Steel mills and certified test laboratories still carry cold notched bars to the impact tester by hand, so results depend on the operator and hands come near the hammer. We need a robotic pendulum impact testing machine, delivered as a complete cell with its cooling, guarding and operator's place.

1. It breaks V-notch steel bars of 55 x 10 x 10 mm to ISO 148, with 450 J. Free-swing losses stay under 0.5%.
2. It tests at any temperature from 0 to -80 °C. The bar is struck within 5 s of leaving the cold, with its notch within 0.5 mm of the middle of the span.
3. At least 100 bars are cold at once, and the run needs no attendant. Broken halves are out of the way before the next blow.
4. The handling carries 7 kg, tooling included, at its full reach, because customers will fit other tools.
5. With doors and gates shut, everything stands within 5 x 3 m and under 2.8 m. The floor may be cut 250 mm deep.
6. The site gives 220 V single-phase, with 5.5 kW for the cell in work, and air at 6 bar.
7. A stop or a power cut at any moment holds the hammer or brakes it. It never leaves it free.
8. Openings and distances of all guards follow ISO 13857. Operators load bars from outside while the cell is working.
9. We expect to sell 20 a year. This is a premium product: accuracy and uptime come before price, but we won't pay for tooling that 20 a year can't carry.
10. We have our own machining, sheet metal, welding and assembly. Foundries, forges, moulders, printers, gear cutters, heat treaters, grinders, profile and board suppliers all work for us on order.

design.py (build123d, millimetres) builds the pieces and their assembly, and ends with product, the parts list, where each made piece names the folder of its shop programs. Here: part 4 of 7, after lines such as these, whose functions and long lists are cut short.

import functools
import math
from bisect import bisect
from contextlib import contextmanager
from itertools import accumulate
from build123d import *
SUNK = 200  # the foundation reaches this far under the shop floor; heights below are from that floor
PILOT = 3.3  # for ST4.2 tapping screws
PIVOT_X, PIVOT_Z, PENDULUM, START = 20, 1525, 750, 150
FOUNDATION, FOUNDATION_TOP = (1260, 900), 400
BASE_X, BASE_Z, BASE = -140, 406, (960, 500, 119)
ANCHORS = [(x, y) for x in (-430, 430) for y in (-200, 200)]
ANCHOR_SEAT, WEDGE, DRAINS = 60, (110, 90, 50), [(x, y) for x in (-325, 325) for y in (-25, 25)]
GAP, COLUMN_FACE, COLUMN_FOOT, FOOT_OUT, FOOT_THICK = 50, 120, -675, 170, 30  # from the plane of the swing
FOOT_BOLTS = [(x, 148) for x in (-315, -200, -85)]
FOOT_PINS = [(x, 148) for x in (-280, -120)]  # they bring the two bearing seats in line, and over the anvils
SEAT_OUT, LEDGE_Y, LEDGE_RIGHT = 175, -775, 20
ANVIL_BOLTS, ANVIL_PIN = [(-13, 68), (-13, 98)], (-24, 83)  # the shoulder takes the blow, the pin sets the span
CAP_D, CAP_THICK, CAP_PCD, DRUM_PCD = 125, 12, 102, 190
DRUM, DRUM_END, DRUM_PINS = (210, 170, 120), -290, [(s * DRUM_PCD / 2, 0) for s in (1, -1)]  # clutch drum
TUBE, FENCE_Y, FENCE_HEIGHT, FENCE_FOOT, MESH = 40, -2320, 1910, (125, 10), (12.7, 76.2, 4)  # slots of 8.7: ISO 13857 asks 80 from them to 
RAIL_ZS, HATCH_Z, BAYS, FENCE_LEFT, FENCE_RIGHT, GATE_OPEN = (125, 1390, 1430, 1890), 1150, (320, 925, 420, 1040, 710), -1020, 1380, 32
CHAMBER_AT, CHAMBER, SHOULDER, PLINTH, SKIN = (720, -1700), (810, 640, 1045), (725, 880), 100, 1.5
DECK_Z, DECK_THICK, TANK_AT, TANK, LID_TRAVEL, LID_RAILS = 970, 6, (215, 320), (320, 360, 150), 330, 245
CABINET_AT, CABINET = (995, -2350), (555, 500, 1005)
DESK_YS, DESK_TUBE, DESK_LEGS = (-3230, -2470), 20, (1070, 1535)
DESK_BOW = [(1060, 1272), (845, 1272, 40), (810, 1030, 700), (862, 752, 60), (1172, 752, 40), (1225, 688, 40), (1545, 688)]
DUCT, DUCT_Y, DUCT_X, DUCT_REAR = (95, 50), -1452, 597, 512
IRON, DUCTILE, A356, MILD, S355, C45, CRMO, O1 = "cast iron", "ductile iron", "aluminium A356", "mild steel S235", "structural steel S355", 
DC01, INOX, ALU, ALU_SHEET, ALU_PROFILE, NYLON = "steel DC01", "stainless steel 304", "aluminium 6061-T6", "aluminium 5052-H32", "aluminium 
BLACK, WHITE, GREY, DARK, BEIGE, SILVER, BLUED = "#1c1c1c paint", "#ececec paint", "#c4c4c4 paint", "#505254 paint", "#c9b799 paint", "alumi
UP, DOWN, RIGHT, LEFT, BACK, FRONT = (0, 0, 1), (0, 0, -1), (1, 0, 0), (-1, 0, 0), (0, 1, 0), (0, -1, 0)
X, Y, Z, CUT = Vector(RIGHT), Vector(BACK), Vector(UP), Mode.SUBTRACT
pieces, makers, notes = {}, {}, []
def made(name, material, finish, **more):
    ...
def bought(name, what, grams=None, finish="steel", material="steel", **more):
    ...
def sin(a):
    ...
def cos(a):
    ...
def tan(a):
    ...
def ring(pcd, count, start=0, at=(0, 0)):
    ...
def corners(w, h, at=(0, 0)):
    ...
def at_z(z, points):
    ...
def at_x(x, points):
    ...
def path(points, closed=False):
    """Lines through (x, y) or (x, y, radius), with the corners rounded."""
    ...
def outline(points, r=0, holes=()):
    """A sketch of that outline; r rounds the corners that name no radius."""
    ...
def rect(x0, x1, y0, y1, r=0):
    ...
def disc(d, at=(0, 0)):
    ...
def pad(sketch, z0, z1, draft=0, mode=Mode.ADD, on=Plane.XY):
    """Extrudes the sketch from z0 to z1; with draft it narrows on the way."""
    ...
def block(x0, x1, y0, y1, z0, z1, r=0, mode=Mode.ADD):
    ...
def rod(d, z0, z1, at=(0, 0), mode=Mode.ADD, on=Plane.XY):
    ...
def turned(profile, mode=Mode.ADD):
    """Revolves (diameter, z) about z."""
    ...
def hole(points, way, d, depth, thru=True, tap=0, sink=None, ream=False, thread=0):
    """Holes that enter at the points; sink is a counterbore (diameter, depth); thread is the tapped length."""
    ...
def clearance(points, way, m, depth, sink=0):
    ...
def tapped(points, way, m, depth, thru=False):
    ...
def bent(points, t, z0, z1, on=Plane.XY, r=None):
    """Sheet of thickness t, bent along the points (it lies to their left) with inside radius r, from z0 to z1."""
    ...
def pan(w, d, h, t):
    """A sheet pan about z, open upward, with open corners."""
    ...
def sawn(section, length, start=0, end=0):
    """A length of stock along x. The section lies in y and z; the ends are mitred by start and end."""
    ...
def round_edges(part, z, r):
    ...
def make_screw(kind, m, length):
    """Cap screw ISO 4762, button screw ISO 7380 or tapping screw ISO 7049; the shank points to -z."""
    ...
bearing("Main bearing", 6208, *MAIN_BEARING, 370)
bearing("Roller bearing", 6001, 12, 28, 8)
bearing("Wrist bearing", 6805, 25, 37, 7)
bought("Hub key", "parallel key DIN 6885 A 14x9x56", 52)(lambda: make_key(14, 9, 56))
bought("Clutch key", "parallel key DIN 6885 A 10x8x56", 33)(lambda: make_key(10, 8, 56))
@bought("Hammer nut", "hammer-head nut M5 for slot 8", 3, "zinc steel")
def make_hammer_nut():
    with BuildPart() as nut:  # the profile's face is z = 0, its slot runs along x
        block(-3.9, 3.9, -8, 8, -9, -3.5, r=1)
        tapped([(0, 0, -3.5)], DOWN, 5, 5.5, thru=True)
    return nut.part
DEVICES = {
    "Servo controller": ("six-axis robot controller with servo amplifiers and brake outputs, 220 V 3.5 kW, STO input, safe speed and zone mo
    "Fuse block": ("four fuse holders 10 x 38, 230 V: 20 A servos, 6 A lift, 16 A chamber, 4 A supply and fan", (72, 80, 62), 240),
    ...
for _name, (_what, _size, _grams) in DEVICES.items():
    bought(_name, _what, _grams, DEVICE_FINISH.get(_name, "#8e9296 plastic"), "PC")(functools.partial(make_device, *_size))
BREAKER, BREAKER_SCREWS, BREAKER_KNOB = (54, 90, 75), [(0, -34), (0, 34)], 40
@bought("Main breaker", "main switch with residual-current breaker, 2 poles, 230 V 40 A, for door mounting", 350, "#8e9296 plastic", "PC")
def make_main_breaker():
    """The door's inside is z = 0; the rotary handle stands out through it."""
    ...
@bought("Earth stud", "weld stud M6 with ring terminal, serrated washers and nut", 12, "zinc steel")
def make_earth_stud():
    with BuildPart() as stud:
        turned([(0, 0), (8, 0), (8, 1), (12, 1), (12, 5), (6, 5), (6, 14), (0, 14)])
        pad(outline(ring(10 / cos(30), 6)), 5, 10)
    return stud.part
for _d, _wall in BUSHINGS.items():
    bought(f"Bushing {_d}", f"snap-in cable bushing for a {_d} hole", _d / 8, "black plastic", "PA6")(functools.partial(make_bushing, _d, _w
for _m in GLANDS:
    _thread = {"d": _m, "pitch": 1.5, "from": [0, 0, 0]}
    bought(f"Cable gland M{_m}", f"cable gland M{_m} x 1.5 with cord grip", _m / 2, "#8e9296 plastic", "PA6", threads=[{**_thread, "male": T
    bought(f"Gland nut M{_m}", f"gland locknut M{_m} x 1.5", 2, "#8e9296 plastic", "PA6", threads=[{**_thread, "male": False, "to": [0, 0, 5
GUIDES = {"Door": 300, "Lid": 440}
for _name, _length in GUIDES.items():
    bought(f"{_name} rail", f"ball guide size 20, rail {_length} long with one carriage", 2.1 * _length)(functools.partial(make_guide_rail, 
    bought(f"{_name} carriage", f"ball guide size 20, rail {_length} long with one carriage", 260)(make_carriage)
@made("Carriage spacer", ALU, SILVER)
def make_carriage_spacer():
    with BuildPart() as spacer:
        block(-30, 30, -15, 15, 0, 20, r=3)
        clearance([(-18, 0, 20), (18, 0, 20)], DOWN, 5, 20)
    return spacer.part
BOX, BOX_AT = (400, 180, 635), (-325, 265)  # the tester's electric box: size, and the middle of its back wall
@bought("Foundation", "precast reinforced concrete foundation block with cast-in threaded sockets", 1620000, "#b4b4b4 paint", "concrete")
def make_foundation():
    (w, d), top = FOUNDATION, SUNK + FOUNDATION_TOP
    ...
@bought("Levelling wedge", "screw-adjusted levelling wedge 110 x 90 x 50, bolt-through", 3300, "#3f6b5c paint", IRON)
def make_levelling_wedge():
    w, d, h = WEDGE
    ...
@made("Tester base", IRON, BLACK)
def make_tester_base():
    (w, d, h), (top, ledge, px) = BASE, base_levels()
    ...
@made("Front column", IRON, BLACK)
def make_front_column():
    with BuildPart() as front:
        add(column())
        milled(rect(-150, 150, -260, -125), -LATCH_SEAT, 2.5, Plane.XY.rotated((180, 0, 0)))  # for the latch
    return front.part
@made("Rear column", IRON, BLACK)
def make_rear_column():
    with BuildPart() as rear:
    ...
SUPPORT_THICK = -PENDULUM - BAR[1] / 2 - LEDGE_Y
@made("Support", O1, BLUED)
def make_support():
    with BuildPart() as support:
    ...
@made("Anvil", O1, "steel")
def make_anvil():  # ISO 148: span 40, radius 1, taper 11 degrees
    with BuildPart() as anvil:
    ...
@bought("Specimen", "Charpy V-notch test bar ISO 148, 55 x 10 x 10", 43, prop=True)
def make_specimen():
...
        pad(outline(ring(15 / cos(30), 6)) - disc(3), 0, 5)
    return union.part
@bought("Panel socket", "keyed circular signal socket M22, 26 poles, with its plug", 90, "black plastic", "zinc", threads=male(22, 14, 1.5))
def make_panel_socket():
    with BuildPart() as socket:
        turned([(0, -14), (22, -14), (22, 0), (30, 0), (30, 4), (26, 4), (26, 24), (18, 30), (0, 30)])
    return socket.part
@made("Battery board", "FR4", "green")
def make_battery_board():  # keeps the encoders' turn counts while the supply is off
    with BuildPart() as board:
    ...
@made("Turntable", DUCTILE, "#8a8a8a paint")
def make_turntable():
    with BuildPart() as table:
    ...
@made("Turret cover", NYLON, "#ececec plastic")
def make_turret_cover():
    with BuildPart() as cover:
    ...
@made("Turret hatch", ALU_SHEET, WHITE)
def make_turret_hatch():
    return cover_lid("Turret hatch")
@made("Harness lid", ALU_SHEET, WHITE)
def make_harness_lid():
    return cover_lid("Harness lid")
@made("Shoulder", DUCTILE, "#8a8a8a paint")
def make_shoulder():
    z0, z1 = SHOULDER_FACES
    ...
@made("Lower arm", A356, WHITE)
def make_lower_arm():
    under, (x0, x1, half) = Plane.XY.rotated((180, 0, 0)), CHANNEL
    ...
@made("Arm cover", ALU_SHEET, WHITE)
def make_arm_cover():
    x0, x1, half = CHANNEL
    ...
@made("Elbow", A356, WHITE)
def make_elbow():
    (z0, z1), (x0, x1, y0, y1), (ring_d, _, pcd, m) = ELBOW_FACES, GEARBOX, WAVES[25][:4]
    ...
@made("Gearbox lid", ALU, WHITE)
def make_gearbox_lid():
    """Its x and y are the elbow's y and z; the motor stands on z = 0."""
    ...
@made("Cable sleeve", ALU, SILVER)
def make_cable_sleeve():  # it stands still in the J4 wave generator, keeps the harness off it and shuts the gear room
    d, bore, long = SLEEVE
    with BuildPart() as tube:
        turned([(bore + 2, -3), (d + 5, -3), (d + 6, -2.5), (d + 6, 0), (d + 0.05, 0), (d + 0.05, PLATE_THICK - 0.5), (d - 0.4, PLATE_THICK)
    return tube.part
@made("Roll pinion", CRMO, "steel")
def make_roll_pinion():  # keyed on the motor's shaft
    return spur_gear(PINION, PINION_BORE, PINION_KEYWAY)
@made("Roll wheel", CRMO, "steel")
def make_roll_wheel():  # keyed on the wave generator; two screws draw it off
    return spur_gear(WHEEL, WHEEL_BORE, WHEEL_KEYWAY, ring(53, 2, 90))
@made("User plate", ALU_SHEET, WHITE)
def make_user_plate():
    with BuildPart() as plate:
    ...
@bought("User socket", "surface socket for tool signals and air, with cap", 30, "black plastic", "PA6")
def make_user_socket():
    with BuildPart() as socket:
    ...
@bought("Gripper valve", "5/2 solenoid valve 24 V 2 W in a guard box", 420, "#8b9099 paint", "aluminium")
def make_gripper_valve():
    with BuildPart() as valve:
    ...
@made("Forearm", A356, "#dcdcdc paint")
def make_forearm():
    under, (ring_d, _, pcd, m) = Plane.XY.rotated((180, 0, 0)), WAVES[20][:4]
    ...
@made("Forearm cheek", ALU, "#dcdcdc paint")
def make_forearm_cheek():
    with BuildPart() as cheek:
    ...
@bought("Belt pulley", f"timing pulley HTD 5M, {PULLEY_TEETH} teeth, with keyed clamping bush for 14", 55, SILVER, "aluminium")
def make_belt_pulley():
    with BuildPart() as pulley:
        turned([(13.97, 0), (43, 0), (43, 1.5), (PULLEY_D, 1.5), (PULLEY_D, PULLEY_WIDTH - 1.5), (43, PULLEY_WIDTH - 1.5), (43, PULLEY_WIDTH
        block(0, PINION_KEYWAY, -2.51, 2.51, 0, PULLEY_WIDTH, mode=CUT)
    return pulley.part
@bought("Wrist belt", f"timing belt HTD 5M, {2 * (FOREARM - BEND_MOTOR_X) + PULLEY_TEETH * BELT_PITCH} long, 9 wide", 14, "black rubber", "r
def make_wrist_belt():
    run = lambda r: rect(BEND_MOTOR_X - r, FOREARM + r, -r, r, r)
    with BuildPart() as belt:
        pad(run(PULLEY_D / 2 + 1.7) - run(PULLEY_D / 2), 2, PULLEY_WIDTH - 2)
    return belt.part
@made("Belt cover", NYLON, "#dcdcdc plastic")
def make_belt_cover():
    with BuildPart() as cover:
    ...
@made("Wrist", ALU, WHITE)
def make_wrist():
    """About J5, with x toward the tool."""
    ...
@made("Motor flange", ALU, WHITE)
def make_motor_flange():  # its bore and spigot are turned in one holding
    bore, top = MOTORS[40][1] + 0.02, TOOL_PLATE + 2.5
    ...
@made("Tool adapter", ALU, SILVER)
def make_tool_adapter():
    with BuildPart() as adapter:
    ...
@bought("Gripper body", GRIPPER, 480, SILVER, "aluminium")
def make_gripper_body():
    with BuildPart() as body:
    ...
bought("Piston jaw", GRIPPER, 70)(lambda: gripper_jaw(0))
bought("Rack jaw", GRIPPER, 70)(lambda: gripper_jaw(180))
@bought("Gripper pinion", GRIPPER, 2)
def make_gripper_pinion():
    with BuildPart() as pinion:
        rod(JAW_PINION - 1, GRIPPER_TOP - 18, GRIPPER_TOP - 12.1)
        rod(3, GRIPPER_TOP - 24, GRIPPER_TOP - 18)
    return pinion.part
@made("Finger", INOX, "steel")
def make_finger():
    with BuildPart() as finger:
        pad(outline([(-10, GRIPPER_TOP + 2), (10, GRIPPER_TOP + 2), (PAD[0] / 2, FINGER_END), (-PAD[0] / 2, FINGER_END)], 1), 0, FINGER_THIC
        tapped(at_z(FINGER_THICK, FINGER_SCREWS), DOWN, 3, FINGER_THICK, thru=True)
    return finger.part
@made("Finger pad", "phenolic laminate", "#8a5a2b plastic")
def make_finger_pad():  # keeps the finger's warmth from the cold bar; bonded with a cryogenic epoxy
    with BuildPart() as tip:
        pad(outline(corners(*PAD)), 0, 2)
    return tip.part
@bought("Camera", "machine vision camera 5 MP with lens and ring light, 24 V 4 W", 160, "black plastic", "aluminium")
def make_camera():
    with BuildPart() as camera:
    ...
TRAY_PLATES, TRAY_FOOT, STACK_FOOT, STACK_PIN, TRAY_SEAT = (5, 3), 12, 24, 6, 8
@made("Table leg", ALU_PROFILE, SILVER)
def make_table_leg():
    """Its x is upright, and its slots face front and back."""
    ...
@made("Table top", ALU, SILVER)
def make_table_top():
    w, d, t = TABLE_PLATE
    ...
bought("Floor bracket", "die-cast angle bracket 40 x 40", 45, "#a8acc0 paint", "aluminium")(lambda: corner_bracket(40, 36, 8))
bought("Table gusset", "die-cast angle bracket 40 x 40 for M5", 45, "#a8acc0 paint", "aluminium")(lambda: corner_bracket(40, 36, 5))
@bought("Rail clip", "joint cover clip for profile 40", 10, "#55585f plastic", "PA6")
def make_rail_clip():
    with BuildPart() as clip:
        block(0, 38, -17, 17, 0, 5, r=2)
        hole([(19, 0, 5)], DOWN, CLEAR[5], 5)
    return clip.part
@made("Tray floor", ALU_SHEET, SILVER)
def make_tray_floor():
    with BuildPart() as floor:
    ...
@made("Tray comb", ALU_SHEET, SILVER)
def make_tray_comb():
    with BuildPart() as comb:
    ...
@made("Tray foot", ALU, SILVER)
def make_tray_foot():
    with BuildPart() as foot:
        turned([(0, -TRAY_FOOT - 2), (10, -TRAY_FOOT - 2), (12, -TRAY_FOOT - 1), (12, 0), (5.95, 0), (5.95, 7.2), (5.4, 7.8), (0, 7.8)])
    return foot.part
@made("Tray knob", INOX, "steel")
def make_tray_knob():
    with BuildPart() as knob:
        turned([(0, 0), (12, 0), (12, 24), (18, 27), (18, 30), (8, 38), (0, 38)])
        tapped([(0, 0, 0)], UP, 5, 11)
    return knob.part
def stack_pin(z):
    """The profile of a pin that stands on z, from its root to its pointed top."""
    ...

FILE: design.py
@made("Stack foot", ALU, SILVER)
def make_stack_foot():  # a cold tray stands with it on the pins of the one below
    with BuildPart() as foot:
        turned([(0, -STACK_FOOT), (10, -STACK_FOOT), (12, 1 - STACK_FOOT), (12, 0), (STACK_PIN + 0.05, 0), *stack_pin(sum(TRAY_PLATES))[1:]])
        hole([(0, 0, -STACK_FOOT)], UP, STACK_PIN + 0.4, 7, thru=False)
    return foot.part


@made("Stack knob", ALU, SILVER)
def make_stack_knob():  # the pads close under its head, and lift the emptied tray of 1.7 kg by it
    with BuildPart() as knob:
        turned([(0, 0), (12, 0), (12, 15), (15.5, 15), (15.5, 17), (12, 19), (0, 19)])
        tapped([(0, 0, 0)], UP, 5, 10)
    return knob.part


@made("Tray seat", INOX, "steel")
def make_tray_seat():  # on the tank's floor
    with BuildPart() as seat_:
        turned([(0, 0), (13, 0), (14, 0.5), (14, TRAY_SEAT), *stack_pin(TRAY_SEAT)])
    return seat_.part


# ================================================================ fence

FENCE_TUBE = {"type": "box", "w": TUBE, "h": TUBE, "wall": 2, "r": 3}

MESH_Z, HATCH_MESH_Z = (RAIL_ZS[0] + TUBE / 2, RAIL_ZS[1] - TUBE / 2), (HATCH_Z + TUBE / 2, RAIL_ZS[1] - TUBE / 2)
CHAMBER_RAIL_Z = CHAMBER[2] + TUBE / 2 + 5  # it lies 5 over the chamber's hood
CAP, GATE_LOW, GATE_HINGE_ZS, GATE_PIN = 2, RAIL_ZS[0] - TUBE / 2, (300, 1650), 28
GATE_HINGE, GATE_BACK, GATE_SWITCH_X, ACTUATOR_OFF, GATE_PLATE = "weld-on hinge 16 x 100", 168, -17, 6, 6
LOW_RAIL, CURTAIN_ZS, STOP_BOX_Z = 930, {"Low": 720, "High": 1480}, 1560  # under the guard's wing; middles of the light curtains and stop buttons


def fence_tube(length, screws=()):
    with BuildPart() as tube:
        sawn(FENCE_TUBE, length)
        hole([(length / 2, 0, -TUBE / 2)], UP, 4, 3)  # vent
        for spot in screws:
            hole([(*spot, TUBE / 2)], DOWN, PILOT, 3)
    return tube.part


@made("Fence post", MILD, WHITE)
def make_fence_post():
    return fence_tube(FENCE_HEIGHT - CAP - FENCE_FOOT[1])


def device_post(name, z):
    """A post that carries that device at that height."""
    return fence_tube(FENCE_HEIGHT - CAP - FENCE_FOOT[1], [(z - FENCE_FOOT[1] + s * (DEVICES[name][1][1] / 2 + 10), 0) for s in (-1, 1)])


@made("Low curtain post", MILD, WHITE)
def make_low_curtain_post():
    return device_post("Light curtain", CURTAIN_ZS["Low"])


@made("High curtain post", MILD, WHITE)
def make_high_curtain_post():
    return device_post("Light curtain", CURTAIN_ZS["High"])


@made("Button post", MILD, WHITE)
def make_button_post():
    return device_post("Stop box", STOP_BOX_Z)


@made("Gate stile", MILD, WHITE)
def make_gate_stile():
    return fence_tube(FENCE_HEIGHT - CAP - GATE_LOW, [(HATCH_Z - GATE_LOW + s * 25, ACTUATOR_OFF) for s in (-1, 1)])  # the actuator's screws


BAY_NAMES = dict(zip(BAYS, ("Short", "Long", "Middle", "Side", "Chamber")))


@made("Short fence rail", MILD, WHITE)
def make_short_fence_rail():
    return fence_tube(BAYS[0])


@made("Long fence rail", MILD, WHITE)
def make_long_fence_rail():
    return fence_tube(BAYS[1])


@made("Middle fence rail", MILD, WHITE)
def make_middle_fence_rail():
    return fence_tube(BAYS[2])


@made("Side fence rail", MILD, WHITE)
def make_side_fence_rail():
    return fence_tube(BAYS[3])


@made("Chamber fence rail", MILD, WHITE)
def make_chamber_fence_rail():
    return fence_tube(BAYS[4])


@made("Side foot", MILD, WHITE)
def make_side_foot():  # it lies across a side run: the gate lock's 1000 N bend it by 81 MPa
    long, thick = FENCE_FOOT
    with BuildPart() as foot:
        pad(outline(corners(long, 100), 4), 0, thick)
        hole(at_z(thick, corners(90, 66)), DOWN, 11, thick)  # for the floor anchors
    return foot.part


@made("Fence foot", MILD, WHITE)
def make_fence_foot():
    long, thick = FENCE_FOOT
    with BuildPart() as foot:
        pad(outline(corners(long, TUBE), 4), 0, thick)
        hole([(s * 45, 0, thick) for s in (-1, 1)], DOWN, 11, thick)  # for the floor anchors
    return foot.part


@bought("Tube plug", "ribbed plug for tube 40 x 40 x 2", 8, "#e4e4e4 plastic", "HDPE")
def make_tube_plug():
    with BuildPart() as plug:
        pad(outline(corners(TUBE, TUBE), 3), 0, CAP)
        pad(outline(corners(TUBE - 4, TUBE - 4), 1), -12, 0)
    return plug.part


def mesh(w, z0, z1):
    across, up, wire = MESH
    bars = lambda long, pitch: [0, *(long / 2 + (k - (int(long // pitch) - 1) / 2) * pitch for k in range(int(long // pitch))), long]
    xs, ys = bars(w - wire, across), bars(z1 - z0 - wire, up)
    with BuildPart() as grid:
        cells = [Wire.make_polygon([(a + wire, c + wire), (b, c + wire), (b, d), (a + wire, d)]) for a, b in zip(xs, xs[1:]) for c, d in zip(ys, ys[1:])]
        add(Solid.extrude(outline([(0, 0), (w, 0), (w, z1 - z0), (0, z1 - z0)], holes=cells).moved(Pos(0, z0, -wire / 2)), Z * wire), clean=False)
    return grid.part


for _name, _bay, _zs in [(f"{BAY_NAMES[b]} mesh", b, MESH_Z) for b in BAYS[:4]] + [("Hatch mesh", BAYS[1], HATCH_MESH_Z), ("Chamber mesh", BAYS[4], (CHAMBER_RAIL_Z + TUBE / 2, RAIL_ZS[1] - TUBE / 2)), ("Low mesh", BAYS[0], (MESH_Z[0], LOW_RAIL - TUBE / 2))]:
    bought(_name, f"welded wire mesh 76.2 x 12.7 x 4, long openings upright, cut to {_bay} x {_zs[1] - _zs[0]:g}", round(_bay * (_zs[1] - _zs[0]) * 0.0091), WHITE)(functools.partial(mesh, _bay, *_zs))


def gate_hinge_half(side):
    """The pin stands on the origin; the post's half lies toward -y, the gate's toward +y."""
    z0, z1 = sorted((0.05 * side, 50 * side))
    with BuildPart() as half:
        rod(15.6, z0, z1)
        block(0, GATE_PIN - TUBE / 2, *sorted((0, side * 25)), z0, z1)
        rod(10 if side < 0 else 10.1, -1, 35, mode=Mode.ADD if side < 0 else CUT)
    return half.part


bought("Gate pin", GATE_HINGE, 130, WHITE)(lambda: gate_hinge_half(-1))
bought("Gate eye", GATE_HINGE, 100, WHITE)(lambda: gate_hinge_half(1))


@made("Gate stop", MILD, WHITE)
def make_gate_stop():
    with BuildPart() as stop:
        block(-36, 15, -60, 60, 0, GATE_PLATE, r=3)
        tapped([(GATE_SWITCH_X, y, GATE_PLATE) for y in (-25, 25)], DOWN, 4, GATE_PLATE, thru=True)
    return stop.part



CHAMBER_FLOOR, FLOOR_HOLE, FLOOR_STUD = PLINTH + 2, (370, 320), (430, 350)
CHAMBER_SCREWS = [(y, PLINTH + 20) for y in (80, 320, 560)]
DECK, DECK_POSTS = (20, 735, 20, 620), corners(670, 560, (375, 320))
TANK_FLANGE = TANK[1] / 2 + 40
TANK_SCREWS = corners(TANK[0] - 60, 2 * TANK_FLANGE - 24)
COLLAR = 10
TANK_TOP, DECK_HOLE = DECK_Z - DECK_THICK - COLLAR, (660, 570)
TANK_FLOOR = TANK_TOP - TANK[2]
COMPRESSORS, COMPRESSOR_FEET = [(200, 190), (540, 190)], (170, 110)
CONDENSER_AT, CONDENSER_FEET, VESSEL_AT, VESSEL_FEET = (430, 510), (440, 100), (370, 160), [(0, -72), (0, 72)]
FLOOR_DEVICES = {"Cascade exchanger": [(130, 470)], "Bath pump": [(700, 360)], "Chamber starter": [(725, 170)], "Pressure switch": [(60, 150), (60, 290)], "Drain cock": [(770, 470)]}
PANEL, PANEL_Z, SIDE_PANEL_Y, BACK_PANEL_X, SHELL_STUD = (420, 640), 480, 320, 405, (570, 300)  # two service panels
PANEL_SCREWS = [(x * (PANEL[0] / 2 - 9), y * (PANEL[1] / 2 - 40)) for x in (-1, 1) for y in (-1, 0, 1)]
LID, LID_CYLINDER = (TANK[0] + 24, TANK[1] + 24, 36), f"rodless air cylinder 25 x {LID_TRAVEL}, 6 bar, with two reed switches"
LID_TOP, LID_RAIL_X, COIL_D = DECK_Z + 50, 150, 8
SLOPE_TOP = SHOULDER[0] + 1.4  # the side's upper edge meets the hood's
SLOPE_ANGLE = math.degrees(math.atan2(CHAMBER[2] - SHOULDER[1], CHAMBER[0] - SLOPE_TOP))
SHOULDER_PLANE = Plane(((SLOPE_TOP + CHAMBER[0]) / 2, CHAMBER[1] / 2, (SHOULDER[1] + CHAMBER[2]) / 2), x_dir=BACK, z_dir=(sin(SLOPE_ANGLE), 0, cos(SLOPE_ANGLE)))


def floor_holes():
    spots = [p for c in COMPRESSORS for p in corners(*COMPRESSOR_FEET, c)] + corners(*CONDENSER_FEET, CONDENSER_AT) + [(VESSEL_AT[0] + x, VESSEL_AT[1] + y) for x, y in VESSEL_FEET]
    return spots + [(x, y + s * (DEVICES[name][1][1] / 2 + 10)) for name, at in FLOOR_DEVICES.items() for x, y in at for s in (-1, 1)]


def centred(points):
    return [(x - CHAMBER[0] / 2, y - CHAMBER[1] / 2) for x, y in points]


@made("Chamber plinth", DC01, BLACK)
def make_chamber_plinth():
    """Made open side up, and turned over about x."""
    w, d = CHAMBER[0] - 36, CHAMBER[1] - 36
    with BuildPart() as plinth:
        pan(w, d, PLINTH, 2)
        hole([(x, -y, 0) for x, y in centred(floor_holes())], UP, 6, 2)
        hole([(x, -y, 0) for x, y in centred([FLOOR_HOLE])], UP, 68, 2)
        clearance([(x, -y, 0) for x, y in centred(DECK_POSTS)], UP, 8, 2)
        block(-w / 2, -w / 2 + 2, CHAMBER_AT[1] + CHAMBER[1] / 2 - DUCT_Y - 40, CHAMBER_AT[1] + CHAMBER[1] / 2 - DUCT_Y + 40, 14, 48, mode=CUT)  # cable ways
        block(-15, 65, d / 2 - 2, d / 2, 55, PLINTH, mode=CUT)
    return plinth.part


@made("Chamber floor", DC01, GREY)
def make_chamber_floor():
    w, d = CHAMBER[0] - 2 * SKIN, CHAMBER[1] - 2 * SKIN - 1
    with BuildPart() as floor:
        pan(w, d, 32, 2)
        hole(at_z(2, centred(floor_holes())), DOWN, PILOT, 2)
        hole(at_z(2, centred([FLOOR_HOLE])), DOWN, 60, 2)
        clearance(at_z(2, centred(DECK_POSTS)), DOWN, 8, 2)
        for s in (-1, 1):
            hole([(s * w / 2, y - CHAMBER[1] / 2, z - PLINTH) for y, z in CHAMBER_SCREWS], (-s, 0, 0), PILOT, 2)
    return floor.part


@made("Chamber hood", DC01, GREY)
def make_chamber_hood():
    w, d, h = CHAMBER
    with BuildPart() as hood:
        bent([(SHOULDER[0], h), (0, h), (0, PLINTH)], SKIN, -d + SKIN, -SKIN, Plane.XZ)
        pad(outline(corners(TANK[0] + 40, TANK[1] + 50, TANK_AT), 10), h - SKIN, h, mode=CUT)
        clearance(at_x(0, CHAMBER_SCREWS), RIGHT, 4, SKIN)
    return hood.part


def vents(x0, x1, y0, y1, long=90):
    return [path([(*p, 3) for p in corners(long, 6, (x + long / 2, y))], True) for x in range(x0, x1 - long + 1, long + 20) for y in range(y0, y1, 22)]


def service_opening(middle):
    return corners(PANEL[0] - 40, PANEL[1] - 40, (middle, PANEL_Z))


@made("Service panel", DC01, GREY)
def make_service_panel():
    with BuildPart() as panel_:
        pad(outline(corners(*PANEL), 5, vents(-175, 175, -285, 60, 103)), 0, SKIN)
        clearance(at_z(SKIN, PANEL_SCREWS), DOWN, 4, SKIN)
    return panel_.part


@made("Chamber side", DC01, GREY)
def make_chamber_side():
    w, d, h = CHAMBER
    with BuildPart() as side:
        bent([(w, PLINTH), (w, SHOULDER[1]), (SLOPE_TOP, h)], SKIN, -d + SKIN, -SKIN, Plane.XZ)
        pad(outline(service_opening(SIDE_PANEL_Y), 10), w - SKIN, w, mode=CUT, on=Plane.YZ)
        hole([(w, SIDE_PANEL_Y + y, PANEL_Z + z) for y, z in PANEL_SCREWS], LEFT, PILOT, SKIN)
        clearance(at_x(w, CHAMBER_SCREWS), LEFT, 4, SKIN)
        hole([SHOULDER_PLANE.from_local_coords((s * 55, 0, 0)) for s in (-1, 1)], -SHOULDER_PLANE.z_dir, PILOT, SKIN)
        hole([SHOULDER_PLANE.origin], -SHOULDER_PLANE.z_dir, 20, SKIN)
    return side.part


def chamber_wall(panel_x=None):
    w, d, h = CHAMBER
    with BuildPart() as wall:
        pad(outline([(0, PLINTH), (w, PLINTH), (w, SHOULDER[1], 3), (SHOULDER[0], h, 1), (0, h, 3)]), 0, SKIN)
        if panel_x:
            pad(outline(service_opening(panel_x), 10), 0, SKIN, mode=CUT)
            hole([(panel_x + x, PANEL_Z + y, SKIN) for x, y in PANEL_SCREWS], DOWN, PILOT, SKIN)
    return wall.part


@made("Chamber front", DC01, GREY)
def make_chamber_front():
    return chamber_wall()


@made("Chamber back", DC01, GREY)
def make_chamber_back():
    return chamber_wall(BACK_PANEL_X)


@bought("Compressor", "hermetic refrigeration compressor 220 V 1.1 kW on rubber mounts, with thermal cut-out", 21000, BLACK)
def make_compressor():
    with BuildPart() as compressor:
        pad(outline(corners(200, 140), 15), 0, 4)
        turned([(0, 4), (90, 4), (90, 25), (180, 25, 35), (180, 290, 60), (0, 290)])
        block(-35, 35, -125, -85, 110, 200, r=6)
        clearance(at_z(4, corners(*COMPRESSOR_FEET)), DOWN, 4, 4)
    return compressor.part


@bought("Condenser", "finned condenser 400 x 380 with guarded fan, 220 V 60 W", 8500, "#6d7073 paint", "aluminium")
def make_condenser():
    with BuildPart() as condenser:
        pad(outline(corners(470, 130), 5), 0, 3)
        block(-205, 205, -20, 65, 3, 390)
        rod(320, 20, 80, (0, 200), on=Plane.XZ)
        rod(110, 80, 125, (0, 200), on=Plane.XZ)
        clearance(at_z(3, corners(*CONDENSER_FEET)), DOWN, 4, 3)
    return condenser.part


@bought("Expansion vessel", "refrigerant expansion vessel 4 l, 30 bar, with a relief valve of 25 bar", 3200, BLACK)
def make_expansion_vessel():  # it holds the second stage's warm charge under 15 bar
    with BuildPart() as vessel:
        block(-20, 20, -82, 82, 0, 3, r=5)
        turned([(0, 3), (120, 3, 25), (120, 400, 45), (0, 400)])
        clearance(at_z(3, VESSEL_FEET), DOWN, 4, 3)
    return vessel.part


def lid_rail_screws():
    return [(LID_RAIL_X + x, TANK_AT[1] - LID_RAILS) for x in (20, GUIDES["Lid"] / 2, GUIDES["Lid"] - 20)]


LID_CYLINDER_SCREWS = [(TANK_AT[0] + x, TANK_AT[1] + LID_RAILS) for x in (-72, LID_TRAVEL + 72)]


@made("Deck", INOX, "steel")
def make_deck():
    with BuildPart() as deck:
        pad(rect(*DECK, 5) - outline(corners(TANK[0] - 10, TANK[1] - 10, TANK_AT), 6), -DECK_THICK, 0)
        clearance([(TANK_AT[0] + x, TANK_AT[1] + y, 0) for x, y in TANK_SCREWS], DOWN, 4, DECK_THICK)
        tapped(at_z(0, lid_rail_screws() + LID_CYLINDER_SCREWS), DOWN, 5, DECK_THICK, thru=True)
        hole([(*DECK_HOLE, 0)], DOWN, 24, DECK_THICK)
        clearance(at_z(0, DECK_POSTS), DOWN, 8, DECK_THICK)
    return deck.part


@made("Tank collar", "acetal (POM)", "white plastic")
def make_tank_collar():  # thermal break
    with BuildPart() as collar:
        pad(outline(corners(TANK[0] + 40, 2 * TANK_FLANGE), 8) - outline(corners(TANK[0] - 10, TANK[1] - 10), 6), 0, COLLAR)
        hole(at_z(COLLAR, TANK_SCREWS), DOWN, 8, COLLAR)
    return collar.part


@made("Tank", INOX, "steel")
def make_tank():
    w, d, h = TANK
    with BuildPart() as tank:
        bent([(-TANK_FLANGE, h - SKIN), (-d / 2 - SKIN, h - SKIN), (-d / 2 - SKIN, -SKIN), (d / 2 + SKIN, -SKIN), (d / 2 + SKIN, h - SKIN), (TANK_FLANGE, h - SKIN)], SKIN, -w / 2, w / 2, Plane.YZ)
        hole(at_z(h, TANK_SCREWS), DOWN, PILOT, SKIN)
    return tank.part


COIL_RUNS = (-105, -35, 35, 105)
PROBE_AT, NIPPLES, COIL_X = (0, 75), [(-60, 100), (70, 6), (-70, 4)], TANK[0] / 2 - 30  # the pump draws from the top and blows along the evaporator; the last is the drain


def tank_end(holes):
    w, d, h = TANK
    with BuildPart() as end:
        pad(outline([(-d / 2 - SKIN, -SKIN - 6), (d / 2 + SKIN, -SKIN - 6), (d / 2 + SKIN, h), (-d / 2 - SKIN, h)]), 0, SKIN)
        for spot, size in holes:
            hole([(*spot, SKIN)], DOWN, size, SKIN)
    return end.part


@made("Tank end", INOX, "steel")
def make_tank_end():
    return tank_end([])


@made("Tank pipe end", INOX, "steel")
def make_tank_pipe_end():
    return tank_end([(spot, COIL_D + 0.1) for spot in PIPE_ENDS] + [(spot, 6.1) for spot in [PROBE_AT] + NIPPLES])


COIL_PATH = [(TANK[0] / 2 + 15, COIL_RUNS[0]), *((COIL_X * s, COIL_RUNS[k], 35) for s, k in ((-1, 0), (-1, 1), (1, 1), (1, 2), (-1, 2), (-1, 3))), (TANK[0] / 2 + 15, COIL_RUNS[3])]


def bent_tube(points, d, wall):
    line = path(points)
    start = Plane(Vector(*points[0][:2]), z_dir=Vector(*points[1][:2]) - Vector(*points[0][:2]))
    with BuildPart() as tube:
        sweep(start * (disc(d) - disc(d - 2 * wall)).faces()[0], line)
    return tube.part


@made("Evaporator coil", "copper", "copper")
def make_evaporator_coil():
    return bent_tube(COIL_PATH, COIL_D, 1)


@made("Evaporator plate", "copper", "copper")
def make_evaporator_plate():
    """A fin on the coil: together 0.16 m2 and 24 W/K. With R508B boiling at -87 C they take 170 W from the bath at -80 C, which gains some 105."""
    with BuildPart() as plate:
        pad(outline(corners(TANK[0] - 20, 250), 10), 0, SKIN)
    return plate.part


@bought("Bath probe", "Pt100 probe 6 mm in a weld-in pocket", 18)
def make_bath_probe():
    with BuildPart() as probe:
        turned([(0, -14), (6, -14), (6, SKIN), (14, SKIN), (14, 14), (0, 14)])
    return probe.part


@bought("Tube fitting", "weld-in compression fitting for PTFE tube 8 x 6, stainless", 12)
def make_tube_fitting():
    with BuildPart() as fitting:
        turned([(4, 0), (6, 0), (6, SKIN), (12, SKIN), (12, 16), (8, 16), (8, 6), (4, 6)])
        pad(outline(ring(13 / cos(30), 6)) - disc(8), 8, 16)
    return fitting.part


FOAM, LID_FOAM, FOAM_HIGH = 40, 43, TANK[2] - 10


def foam_board(w, h, thick=FOAM):
    with BuildPart() as board:
        sawn({"type": "rect", "w": h, "h": thick}, w)
    return board.part


@made("Foam side", "foam", "#e3d9a8 plastic")
def make_foam_side():
    return foam_board(TANK[0], FOAM_HIGH)


@made("Foam bottom", "foam", "#e3d9a8 plastic")
def make_foam_bottom():
    return foam_board(TANK[0], TANK[1] + 2 * SKIN + 2 * FOAM)


@made("Foam end", "foam", "#e3d9a8 plastic")
def make_foam_end():
    return foam_board(TANK[1], FOAM_HIGH)


PIPE_ENDS = [(y, COIL_D / 2 + 2) for y in COIL_RUNS[::3]]
FOAM_PIPE_END = (FOAM_HIGH + FOAM, (FOAM_HIGH - FOAM) / 2 - SKIN)  # its height, and its middle above the tank's floor


@made("Foam pipe end", "foam", "#e3d9a8 plastic")
def make_foam_pipe_end():
    high, middle = FOAM_PIPE_END
    with BuildPart() as board:
        sawn({"type": "rect", "w": high, "h": FOAM}, TANK[1])
        hole([(y + TANK[1] / 2, z - middle, FOAM / 2) for y, z in [*PIPE_ENDS, PROBE_AT, *NIPPLES]], DOWN, 16, FOAM)
    return board.part


@made("Lid foam", "foam", "#e3d9a8 plastic")
def make_lid_foam():
    return foam_board(LID[0] - 8, LID[1] - 8, LID_FOAM)


GASKET = 6  # the sole runs 4 above the deck, and squeezes it by a third: 380 N on 11,000 mm2, which drag on the sole's PTFE with 75 N


@made("Lid gasket", "foam", "#b5483a plastic")
def make_lid_gasket():
    with BuildPart() as gasket:
        pad(outline(corners(TANK[0] + 10, TANK[1] + 10), 14) - outline(corners(TANK[0] - 6, TANK[1] - 6), 6), 0, GASKET)
    return gasket.part


@made("Lid sole", INOX, "steel")
def make_lid_sole():  # coated with PTFE; its turned-up ends climb the gasket
    x, y = LID[0] / 2, LID[1] / 2
    with BuildPart() as sole:
        bent([(-x - 11, 11 * tan(20)), (-x, 0), (x, 0), (x + 11, 11 * tan(20))], SKIN, -y, y, Plane.XZ)
    return sole.part


@made("Lid", INOX, "steel")
def make_lid():
    with BuildPart() as lid:
        pan(*LID, SKIN)
    return lid.part


LID_SCREWS = [(x, s * LID_RAILS) for x in (-18, 18) for s in (-1, 1)]


@made("Lid bridge", INOX, "steel")
def make_lid_bridge():
    with BuildPart() as bridge:
        block(-40, 40, -LID_RAILS - 18, LID_RAILS + 18, 0, 3, r=5)
        clearance(at_z(3, LID_SCREWS), DOWN, 5, 3)
    return bridge.part


@bought("Lid cylinder", LID_CYLINDER, 1300, SILVER, "aluminium")
def make_lid_cylinder():
    with BuildPart() as barrel:
        rod(26, -40, LID_TRAVEL + 40, (0, 25), on=Plane.YZ)
        for x0, x1, ear in ((-60, -40, -72), (LID_TRAVEL + 40, LID_TRAVEL + 60, LID_TRAVEL + 72)):
            block(x0, x1, -20, 20, 0, 42)
            block(ear - 12, ear + 12, -20, 20, 0, 4)
            clearance([(ear, 0, 4)], DOWN, 5, 4)
    return barrel.part


@bought("Lid slider", LID_CYLINDER, 400, BLUED)
def make_lid_slider():
    with BuildPart() as slider:
        block(-40, 40, -22, 22, 6, 50)
        rod(26.1, -40, 40, (0, 25), CUT, Plane.YZ)
        tapped([(-18, 0, 50), (18, 0, 50)], DOWN, 5, 8.5)
    return slider.part


# ================================================================ control cabinet (from its front left corner); its door is on the right

CABINET_DEVICES = {"Servo controller": [(250, 340)], "Fuse block": [(80, 800)], "Earth bar": [(380, 640)], "Contactor": [(160, 800), (220, 800)], "Safety relay": [(290, 800)], "Power supply": [(390, 800)]}
CABINET_PIN, CABINET_HINGE_YS, CABINET_OPEN, LOCK_AT = (CABINET[1] + 9, -6), (250, 850), 170.6, (52, 520)  # on the door
EYES, HOOD_AT, MOUNT_X, WALL = [(30, 250), (505, 250)], (250, 560), 32, 2
CABINET_HOLE, BREAKER_AT, STOP_AT, DOOR_STUD = (150, 380), (410, 635), (90, 635), (430, 760)
MAINS_GLAND, KEYBOARD_GLAND = (400, 380), (400, 400)  # in the floor, and in the front wall


@made("Cabinet plinth", DC01, "#9a9a9a paint")
def make_cabinet_plinth():
    """Made open side up, and turned over about x."""
    w, d = CABINET[0] - 2 * WALL - 1, CABINET[1] - 2 * WALL
    with BuildPart() as plinth:
        pan(w, d, PLINTH + 20, 2)
        hole([(CABINET_HOLE[0] - (CABINET[0] - 1) / 2, CABINET[1] / 2 - CABINET_HOLE[1], 0)], UP, 80, 2)
        hole([(MAINS_GLAND[0] - (CABINET[0] - 1) / 2, CABINET[1] / 2 - MAINS_GLAND[1], 0)], UP, 20.5, 2)
        block(CABINET_HOLE[0] - CABINET[0] / 2 - 40, CABINET_HOLE[0] - CABINET[0] / 2 + 40, -d / 2, -d / 2 + 2, 75, PLINTH + 20, mode=CUT)
    return plinth.part


@made("Cabinet hood", DC01, "#d2d2d2 paint")
def make_cabinet_hood():
    w, d, h = CABINET
    with BuildPart() as hood:
        bent([(w - WALL, h), (0, h), (0, PLINTH)], WALL, -d + WALL, -WALL, Plane.XZ)
        clearance(at_z(h, EYES), DOWN, 12, WALL)
        pad(Compound([Face(v) for v in vents(100, 420, 905, 980)]), 0, WALL, mode=CUT, on=Plane.YZ)
    return hood.part


def cabinet_wall(side):
    """The front (1) or the back (-1) wall, with a flange for the door."""
    w, d, h = CABINET
    with BuildPart() as wall:
        bent([(0, 0), (w - WALL, 0), (w - WALL, 32)], WALL, PLINTH, h - WALL)
        block(0, w - 3 * WALL - 1, 0, WALL, h - WALL, h)
        block(w - 3 * WALL - 1, w, 0, 40, PLINTH, PLINTH + 22, mode=CUT)
        if side < 0:
            mirror(about=Plane.XZ.offset(-d / 2), mode=Mode.REPLACE)
        else:
            hole([(KEYBOARD_GLAND[0], 0, KEYBOARD_GLAND[1])], BACK, 12.5, WALL)
    return wall.part


@made("Cabinet front", DC01, "#d2d2d2 paint")
def make_cabinet_front():
    return cabinet_wall(1)


@made("Cabinet back", DC01, "#d2d2d2 paint")
def make_cabinet_back():
    return cabinet_wall(-1)


EYE_BEAM = (40, 30, 3)


@made("Eye beam", DC01, "#d2d2d2 paint")
def make_eye_beam():  # under the roof, it takes a lifting eye's load to the front and back walls: 70 MPa at twice the cabinet's weight
    (w, h, t), half = EYE_BEAM, CABINET[1] / 2 - WALL
    with BuildPart() as beam:
        bent([(w / 2, -h), (w / 2, 0), (-w / 2, 0), (-w / 2, -h)], t, -half, half, Plane.XZ)
        clearance([(0, 0, 0)], DOWN, 12, t)
    return beam.part


@made("Mounting plate", "galvanised steel DX51D", "zinc steel")
def make_mounting_plate():
    with BuildPart() as plate:
        bent([(WALL, 470), (MOUNT_X - 2, 470), (MOUNT_X - 2, 30), (WALL, 30)], 2, 150, 890)
        hole([(MOUNT_X, y, z + s * (DEVICES[name][1][1] / 2 + 10)) for name, spots in CABINET_DEVICES.items() for y, z in spots for s in (-1, 1)], LEFT, PILOT, 2)
    return plate.part


@made("Cabinet door", DC01, "#d2d2d2 paint")
def make_cabinet_door():
    with BuildPart() as door:
        block(0, CABINET_PIN[0] + 6, PLINTH, CABINET[2], 0, WALL, r=2)
        hole([(*LOCK_AT, WALL)], DOWN, 22.5, WALL)
        hole([(*HOOD_AT, WALL)], DOWN, 125, WALL)
        hole([(*BREAKER_AT, WALL)], DOWN, BREAKER_KNOB + 1, WALL)
        hole([(*STOP_AT, WALL)], DOWN, 22.5, WALL)  # IEC 60947 cut-out
        clearance([(BREAKER_AT[0], BREAKER_AT[1] + y, WALL) for _, y in BREAKER_SCREWS], DOWN, 4, WALL)
        hole(at_z(WALL, corners(150, 150, HOOD_AT)), DOWN, PILOT, WALL)
    return door.part


CABINET_HINGE, CABINET_LOCK = "weld-on hinge 12 x 60", "quarter-turn cam lock M22 for a square key, with friction spring"


def cabinet_hinge_half(side):
    """The pin stands on the origin; the cabinet's half (-1) lies toward -x, the door's toward -y."""
    z0, z1 = sorted((0.05 * side, 30 * side))
    with BuildPart() as half:
        rod(11.6, z0, z1)
        block(*((CABINET[1] - CABINET_PIN[0], 0, -3, 3) if side < 0 else (-4, 4, CABINET_PIN[1], 0)), z0, z1)
        rod(6 if side < 0 else 6.1, -1, 22, mode=Mode.ADD if side < 0 else CUT)
    return half.part


bought("Cabinet pin", CABINET_HINGE, 35, "#d2d2d2 paint")(lambda: cabinet_hinge_half(-1))
bought("Cabinet eye", CABINET_HINGE, 25, "#d2d2d2 paint")(lambda: cabinet_hinge_half(1))


@bought("Lock housing", CABINET_LOCK, 35, "chrome", "zinc", threads=male(22, 16, 1.5))
def make_lock_housing():
    with BuildPart() as housing:
        turned([(12.1, -16), (22, -16), (22, 0), (28, 0), (26, 4), (16.1, 4), (16.1, -4), (12.1, -4)])
    return housing.part


@bought("Lock spindle", CABINET_LOCK, 15, "chrome", "zinc")
def make_lock_spindle():
    with BuildPart() as spindle:
        turned([(0, -16.1), (12, -16.1), (12, -3.95), (16, -3.95), (16, -2), (0, -2)])
        block(-4, 4, -4, 4, -2, 3)
        block(-3, 3, -3, 3, -19.5, -16.1)
        tapped([(0, 0, -19.5)], UP, 4, 9)
    return spindle.part


@bought("Lock cam", "cranked cam for a quarter-turn lock, 32 long", 20, "zinc steel")
def make_lock_cam():
    with BuildPart() as cam:
        pad(rect(-32, 10, -8, 8, 3) - outline(corners(6.1, 6.1)), -20, -16.1)
        block(-32, -22, -8, 8, -16.1, -2 * WALL, r=3)  # its toe lies behind the wall's flange
    return cam.part


@bought("Filter fan", "filter fan 200 x 200, 220 V 20 W, with guard", 900, "#8c8c96 plastic", "ABS")
def make_filter_fan():
    with BuildPart() as fan:
        pad(outline(corners(200, 200), 12), 0, 32)
        round_edges(fan, 32, 11)
        rod(120, -50, 0)
        for k in range(-3, 4):
            block(-62, 62, 20 * k - 4, 20 * k + 4, 27, 32, mode=CUT)
        clearance(at_z(32, corners(150, 150)), DOWN, 4, 32, sink=26)
    return fan.part


@bought("Lifting eye", "eye bolt DIN 580 M12", 180, "#6f7a74 paint", threads=male(12, 20))
def make_lifting_eye():
    with BuildPart() as eye:
        turned([(0, -20), (12, -20), (12, 0), (30, 0), (22, 9), (0, 9)])
        with Locations((0, 0, 28)):
            Torus(20, 5.5, rotation=(0, 90, 0))
    return eye.part


@bought("Eye nut", "ISO4032 M12")
def make_eye_nut():
    with BuildPart() as nut:
        pad(outline(ring(18 / cos(30), 6)) - disc(12), 0, 10.8)
    return nut.part


# ================================================================ desk (x as in the cell, y up, z across the desk)

DESK_R = DESK_TUBE / 2
DESK_LEVELS = [p[1] for p in (DESK_BOW[0], DESK_BOW[3], DESK_BOW[-1])]  # the bow under shelf, top and tray
DESK_BOARDS = {"Desk shelf": (0, 875, 1080, (930, 1030)), "Desk top": (1, 915, 1200, (950, 1120)), "Keyboard tray": (2, 1246, 1555, (1290, 1490))}
DESK_SPAN, DESK_SILL, BOARD_THICK, KEYBOARD_X = DESK_YS[1] - DESK_YS[0], 100, 15, 1312


@made("Desk bow", MILD, WHITE)
def make_desk_bow():
    with BuildPart() as bow:
        add(bent_tube(DESK_BOW, DESK_TUBE, 1.5))
        hole([(x, DESK_LEVELS[level] + DESK_R, 0) for level, _, _, xs in DESK_BOARDS.values() for x in xs], FRONT, PILOT, 3)
    return bow.part


@bought("Bow plug", "ribbed plug for round tube 20 x 1.5", 2, "#d9d9d9 plastic", "HDPE")
def make_bow_plug():
    with BuildPart() as plug:
        turned([(0, -12), (16, -12), (DESK_TUBE - 2.8, -10), (DESK_TUBE - 2.8, 0), (DESK_TUBE, 0), (DESK_TUBE, 3, 2), (0, 3)])
    return plug.part


def desk_tube(length):
    with BuildPart() as tube:
        sawn({"type": "box", "w": DESK_TUBE, "h": DESK_TUBE, "wall": 1.5, "r": 2}, length)
        hole([(length / 2, 0, -DESK_R)], UP, 3, 2)  # vent
    return tube.part


@made("Desk back leg", MILD, WHITE)
def make_desk_back_leg():
    return desk_tube(DESK_LEVELS[1] - DESK_R)


@made("Desk front leg", MILD, WHITE)
def make_desk_front_leg():
    return desk_tube(DESK_LEVELS[2] - DESK_R)


@made("Desk sill", MILD, WHITE)
def make_desk_sill():
    return desk_tube(DESK_LEGS[1] - DESK_LEGS[0] - DESK_TUBE)


@made("Desk tie", MILD, WHITE)
def make_desk_tie():
    return desk_tube(DESK_SPAN - DESK_TUBE)


@made("Desk side", DC01, "#2a2a2a paint")
def make_desk_side():
    with BuildPart() as side:
        block(DESK_LEGS[0] + DESK_R, DESK_LEGS[1] - DESK_R, DESK_SILL + DESK_R, 632, -0.75, 0.75)
    return side.part


def desk_board(level, x0, x1, screws):
    with BuildPart() as board:
        block(x0, x1, -25, DESK_SPAN + 25, 0, BOARD_THICK, r=8)
        clearance([(x, y, BOARD_THICK) for x in screws for y in (0, DESK_SPAN)], DOWN, 4, BOARD_THICK)
    return board.part


@made("Desk shelf", "plywood", WHITE)
def make_desk_shelf():
    return desk_board(*DESK_BOARDS["Desk shelf"])


@made("Desk top", "plywood", WHITE)
def make_desk_top():
    return desk_board(*DESK_BOARDS["Desk top"])


@made("Keyboard tray", "plywood", WHITE)
def make_keyboard_tray():
    return desk_board(*DESK_BOARDS["Keyboard tray"])


@bought("Keyboard", "computer keyboard 440 x 158", 600, "black plastic", "ABS")
def make_keyboard():
    with BuildPart() as keyboard:
        pad(outline([(0, 0), (158, 0), (158, 12), (0, 20)]), -220, 220, on=Plane.XZ)
        for k in range(5):
            block(12 + 26 * k, 34 + 26 * k, -205, 205, 8, 24 - 1.6 * k, r=2)
    return keyboard.part


# ================================================================ floor ducts (x along the duct)


def duct(length, notches=(), high=DUCT[1]):
    half = DUCT[0] / 2
    with BuildPart() as cover:
        bent([(half, 0), (half, high), (-half, high), (-half, 0)], 2, 0, length, Plane.YZ)
        for x, side in notches:
            block(x - 38, x + 38, *sorted((side * half, side * (half - 2))), 0, 34, mode=CUT)
    return cover.part


DUCT_START, REAR_DUCT_START, BRIDGE_X, RISER_X, ARM_LEAD_Y = -255, -855, 525, -30, -800


@made("Arm duct", DC01, "#8f8f8b paint")
def make_arm_duct():
    return duct(DUCT_X - DUCT[0] / 2 - DUCT_START)


@made("Rear duct", DC01, "#9a9a9a paint")
def make_rear_duct():
    with BuildPart() as cover:
        add(duct(DUCT_X - DUCT[0] / 2 - REAR_DUCT_START))
        hole([(RISER_X - REAR_DUCT_START, 0, DUCT[1])], DOWN, 64, 2)
    return cover.part


@made("Main duct", DC01, BLACK)
def make_main_duct():
    with BuildPart() as cover:
        add(duct(DUCT_REAR - DUCT_Y + DUCT[0], [(y - DUCT_Y + DUCT[0] / 2, 1) for y in (DUCT_Y, ARM_LEAD_Y, DUCT_REAR)]))
        hole([(DUCT[0] / 2, 0, DUCT[1])], DOWN, 64, 2)
    return cover.part


@made("Duct bridge", DC01, "#cfc6a5 paint")
def make_duct_bridge():
    return duct(CHAMBER_AT[0] + 18 - BRIDGE_X, high=48)


@made("Cabinet duct", DC01, BLACK)
def make_cabinet_duct():
    return duct(CHAMBER_AT[1] + 18 - CABINET_AT[1] - CABINET[1] + WALL)


# ================================================================ putting it together

places, bodies, order, joins, joints, couples, drives, stops, mounted = {}, {"frame": []}, [], [], [], [], [], [], []
here = {"frame": Location(), "body": "frame", "steps": order}
SITE, FACING, OVER = Pos(0, 0, SUNK), Location(Plane.XZ), Rot(180, 0, 0)


def station(frame, body="frame"):
    """What follows is placed in that frame, and belongs to that body."""
    here.update(frame=frame, body=body)


def point(p, frame=None):
    return [round(v, 4) for v in ((frame or here["frame"]) * Pos(*Vector(p))).position]


def heading(v, frame=None):
    frame = frame or here["frame"]
    return [round(q, 6) for q in ((frame * Pos(*Vector(v))).position - frame.position).normalized()]


def moves(*legs):
    """Straight moves (way, length) from a piece's place outward."""
    return [[round(v * length, 3) for v in heading(way)] for way, length in legs]


def facing(origin, z, x=None):
    return Location(Plane(origin, z_dir=z) if x is None else Plane(origin, x_dir=x, z_dir=z))


def copy(name, at=None, body=None):
    places.setdefault(name, []).append(here["frame"] * (at or Location()))
    label = f"{name}-{len(places[name])}"
    bodies.setdefault(body or here["body"], []).append(label)
    return label


def step(copies, way=UP, travel=400, **more):
    here["steps"].append({"put": copies, **({"from": heading(way), "travel": travel} if way is not None else {}), **more})
    return copies


def put(name, at=None, way=UP, travel=400, **more):
    return step([copy(name, at)], way, travel, **more)[0]


def put_all(name, spots, way=UP, travel=400):
    return step([copy(name, at) for at in spots], way, travel)


def join(how, one, *others):
    joins.extend([one, other, how] for other in others)

def screws(size, points, way=UP, kind="Screw", **more):
    """Screws (thread, length) whose heads bear at the points and face that way."""
    m, length = size
    name = f"{kind} {'M' * (kind != 'Tapping screw')}{m}x{length}"
    pieces[name] = {"bought": f"{ {'Screw': 'ISO4762 M', 'Button screw': 'ISO7380 M', 'Tapping screw': 'TAPPING '}[kind]}{m}x{length}"}
    makers[name] = functools.partial(make_screw, kind, m, length)
    return step([copy(name, facing(p, way)) for p in points], None if more else way, length + 60, **more)


def buttons(size, points, way=UP):
    return screws(size, points, way, "Button screw")


def tappers(length, points, way=UP):
    return screws((4.2, length), points, way, "Tapping screw")


def dowels(size, points, way, *into):
    """Pins (diameter, length) whose lower ends lie at the points and which stand that way; they are driven into those copies."""
    for pin in put_all("Dowel {}x{}".format(*size), [facing(p, way) for p in points], way, size[1] + 20):
        join("press", pin, *into)


def slot_nuts(points, along, way=UP):
    for p in points:
        put("Hammer nut", facing(p, way, along), way, 40, turn={"at": point(p), "axis": heading(way), "angle": 90})


@contextmanager
def aside(name, way=UP, travel=600, **more):
    """What is put together inside is built on the bench, and then goes in as one."""
    outer, steps, frame, body = here["steps"], [], here["frame"], here["body"]
    here["steps"] = steps
    yield
    here.update(steps=outer, frame=frame, body=body)
    first = next(k for k, s in enumerate(steps) if "put" in s)
    steps[first] = {"put": steps[first]["put"]}
    outer.append({"group": name, "steps": steps})
    step([f"@{name}"], way, travel, **more)


def hinge(name, on, moves, at=(0, 0, 0), axis=UP, **more):
    joints.append({"name": name, "type": "hinge", "on": on, "moves": moves, "at": point(at), "axis": heading(axis), **more})


def slide(name, on, moves, at, axis, ends, between):
    joints.append({"name": name, "type": "slide", "on": on, "moves": moves, "at": point(at), "axis": heading(axis), "range": list(ends)})
    stops.extend({"joint": name, "at": end, "between": between} for end in ends)


def drive(joint, by, rated, peak, speed, brake=False, **more):
    drives.append({"joint": joint, "by": by, "rated": rated, "peak": peak, "speed": speed, "brake": brake, **more})


def put_bearing(name, at, inner, outer, way):
    return step([copy(f"{name} inner ring", at, inner), copy(f"{name} outer ring", at, outer)], way, 200)


def put_device(name, at, fasten, way, travel=400):
    put(name, at, way, travel)
    fasten([(at * Pos(0, s * (DEVICES[name][1][1] / 2 + 10), 3)).position for s in (-1, 1)], way)


def put_board(name, spots, at):
    put_all("Board pillar", [at * Pos(x, y, 0) for x, y in spots], (at * Pos(0, 0, 1)).position - at.position, 60)
    way = (at * Pos(0, 0, 1)).position - at.position
    put(name, at * Pos(0, 0, 10), way, 200)
    screws((3, 6), [(at * Pos(x, y, 11.6)).position for x, y in spots], way)


# ---------------------------------------------------------------- tester

HEAD_FRAME = SITE * Pos(PIVOT_X, 0, PIVOT_Z) * FACING
SWING = HEAD_FRAME * Rot(0, 0, START - 90)
REAR = HEAD_FRAME * Rot(0, 180, 0)
BOX_FRAME = SITE * facing((*BOX_AT, FOUNDATION_TOP), BACK, LEFT)


def fit_frame():
    station(SITE * Pos(BASE_X, 0, BASE_Z))
    mounted.append(put("Foundation", Pos(0, 0, -BASE_Z - SUNK), None))
    put_all("Levelling wedge", [Pos(x, y, -WEDGE[2]) * Rot(0, 0, 180 * (x < 0)) for x, y in ANCHORS])
    base = put("Tester base")
    screws((20, 140), at_z(ANCHOR_SEAT, ANCHORS))
    station(SITE * Pos(PIVOT_X, 0, PIVOT_Z + LEDGE_Y))
    put_all("Support", [Location(), Pos(0, 0, SUPPORT_THICK) * OVER])
    put_all("Anvil", [Pos(0, 0, SUPPORT_THICK), Pos(0, 0, SUPPORT_THICK + 25) * OVER])
    dowels((8, 60), [(ANVIL_PIN[0], s * ANVIL_PIN[1], SUPPORT_THICK + 25 - 60) for s in (-1, 1)], UP, base)
    screws((10, 65), [(x, s * y, SUPPORT_THICK + 25) for x, y in ANVIL_BOLTS for s in (-1, 1)])
    station(HEAD_FRAME)
    rear = put("Rear column", way=DOWN)
    dowels((12, 50), [(x, COLUMN_FOOT + FOOT_THICK - 50, -z) for x, z in FOOT_PINS], BACK, rear)
    screws((16, 55), [(x, COLUMN_FOOT + FOOT_THICK, -z) for x, z in FOOT_BOLTS], BACK)
    dowels((8, 24), at_z(12 - COLUMN_FACE, DRUM_PINS), DOWN, rear)
    put("Clutch drum", Rot(0, 180, 0), DOWN)
    screws((10, 70), at_z(-GAP - 20, ring(DRUM_PCD, 4, 45)))
    front = put("Front column")
    dowels((12, 50), [(x, COLUMN_FOOT + FOOT_THICK - 50, z) for x, z in FOOT_PINS], BACK, front)
    screws((16, 55), [(x, COLUMN_FOOT + FOOT_THICK, z) for x, z in FOOT_BOLTS], BACK)
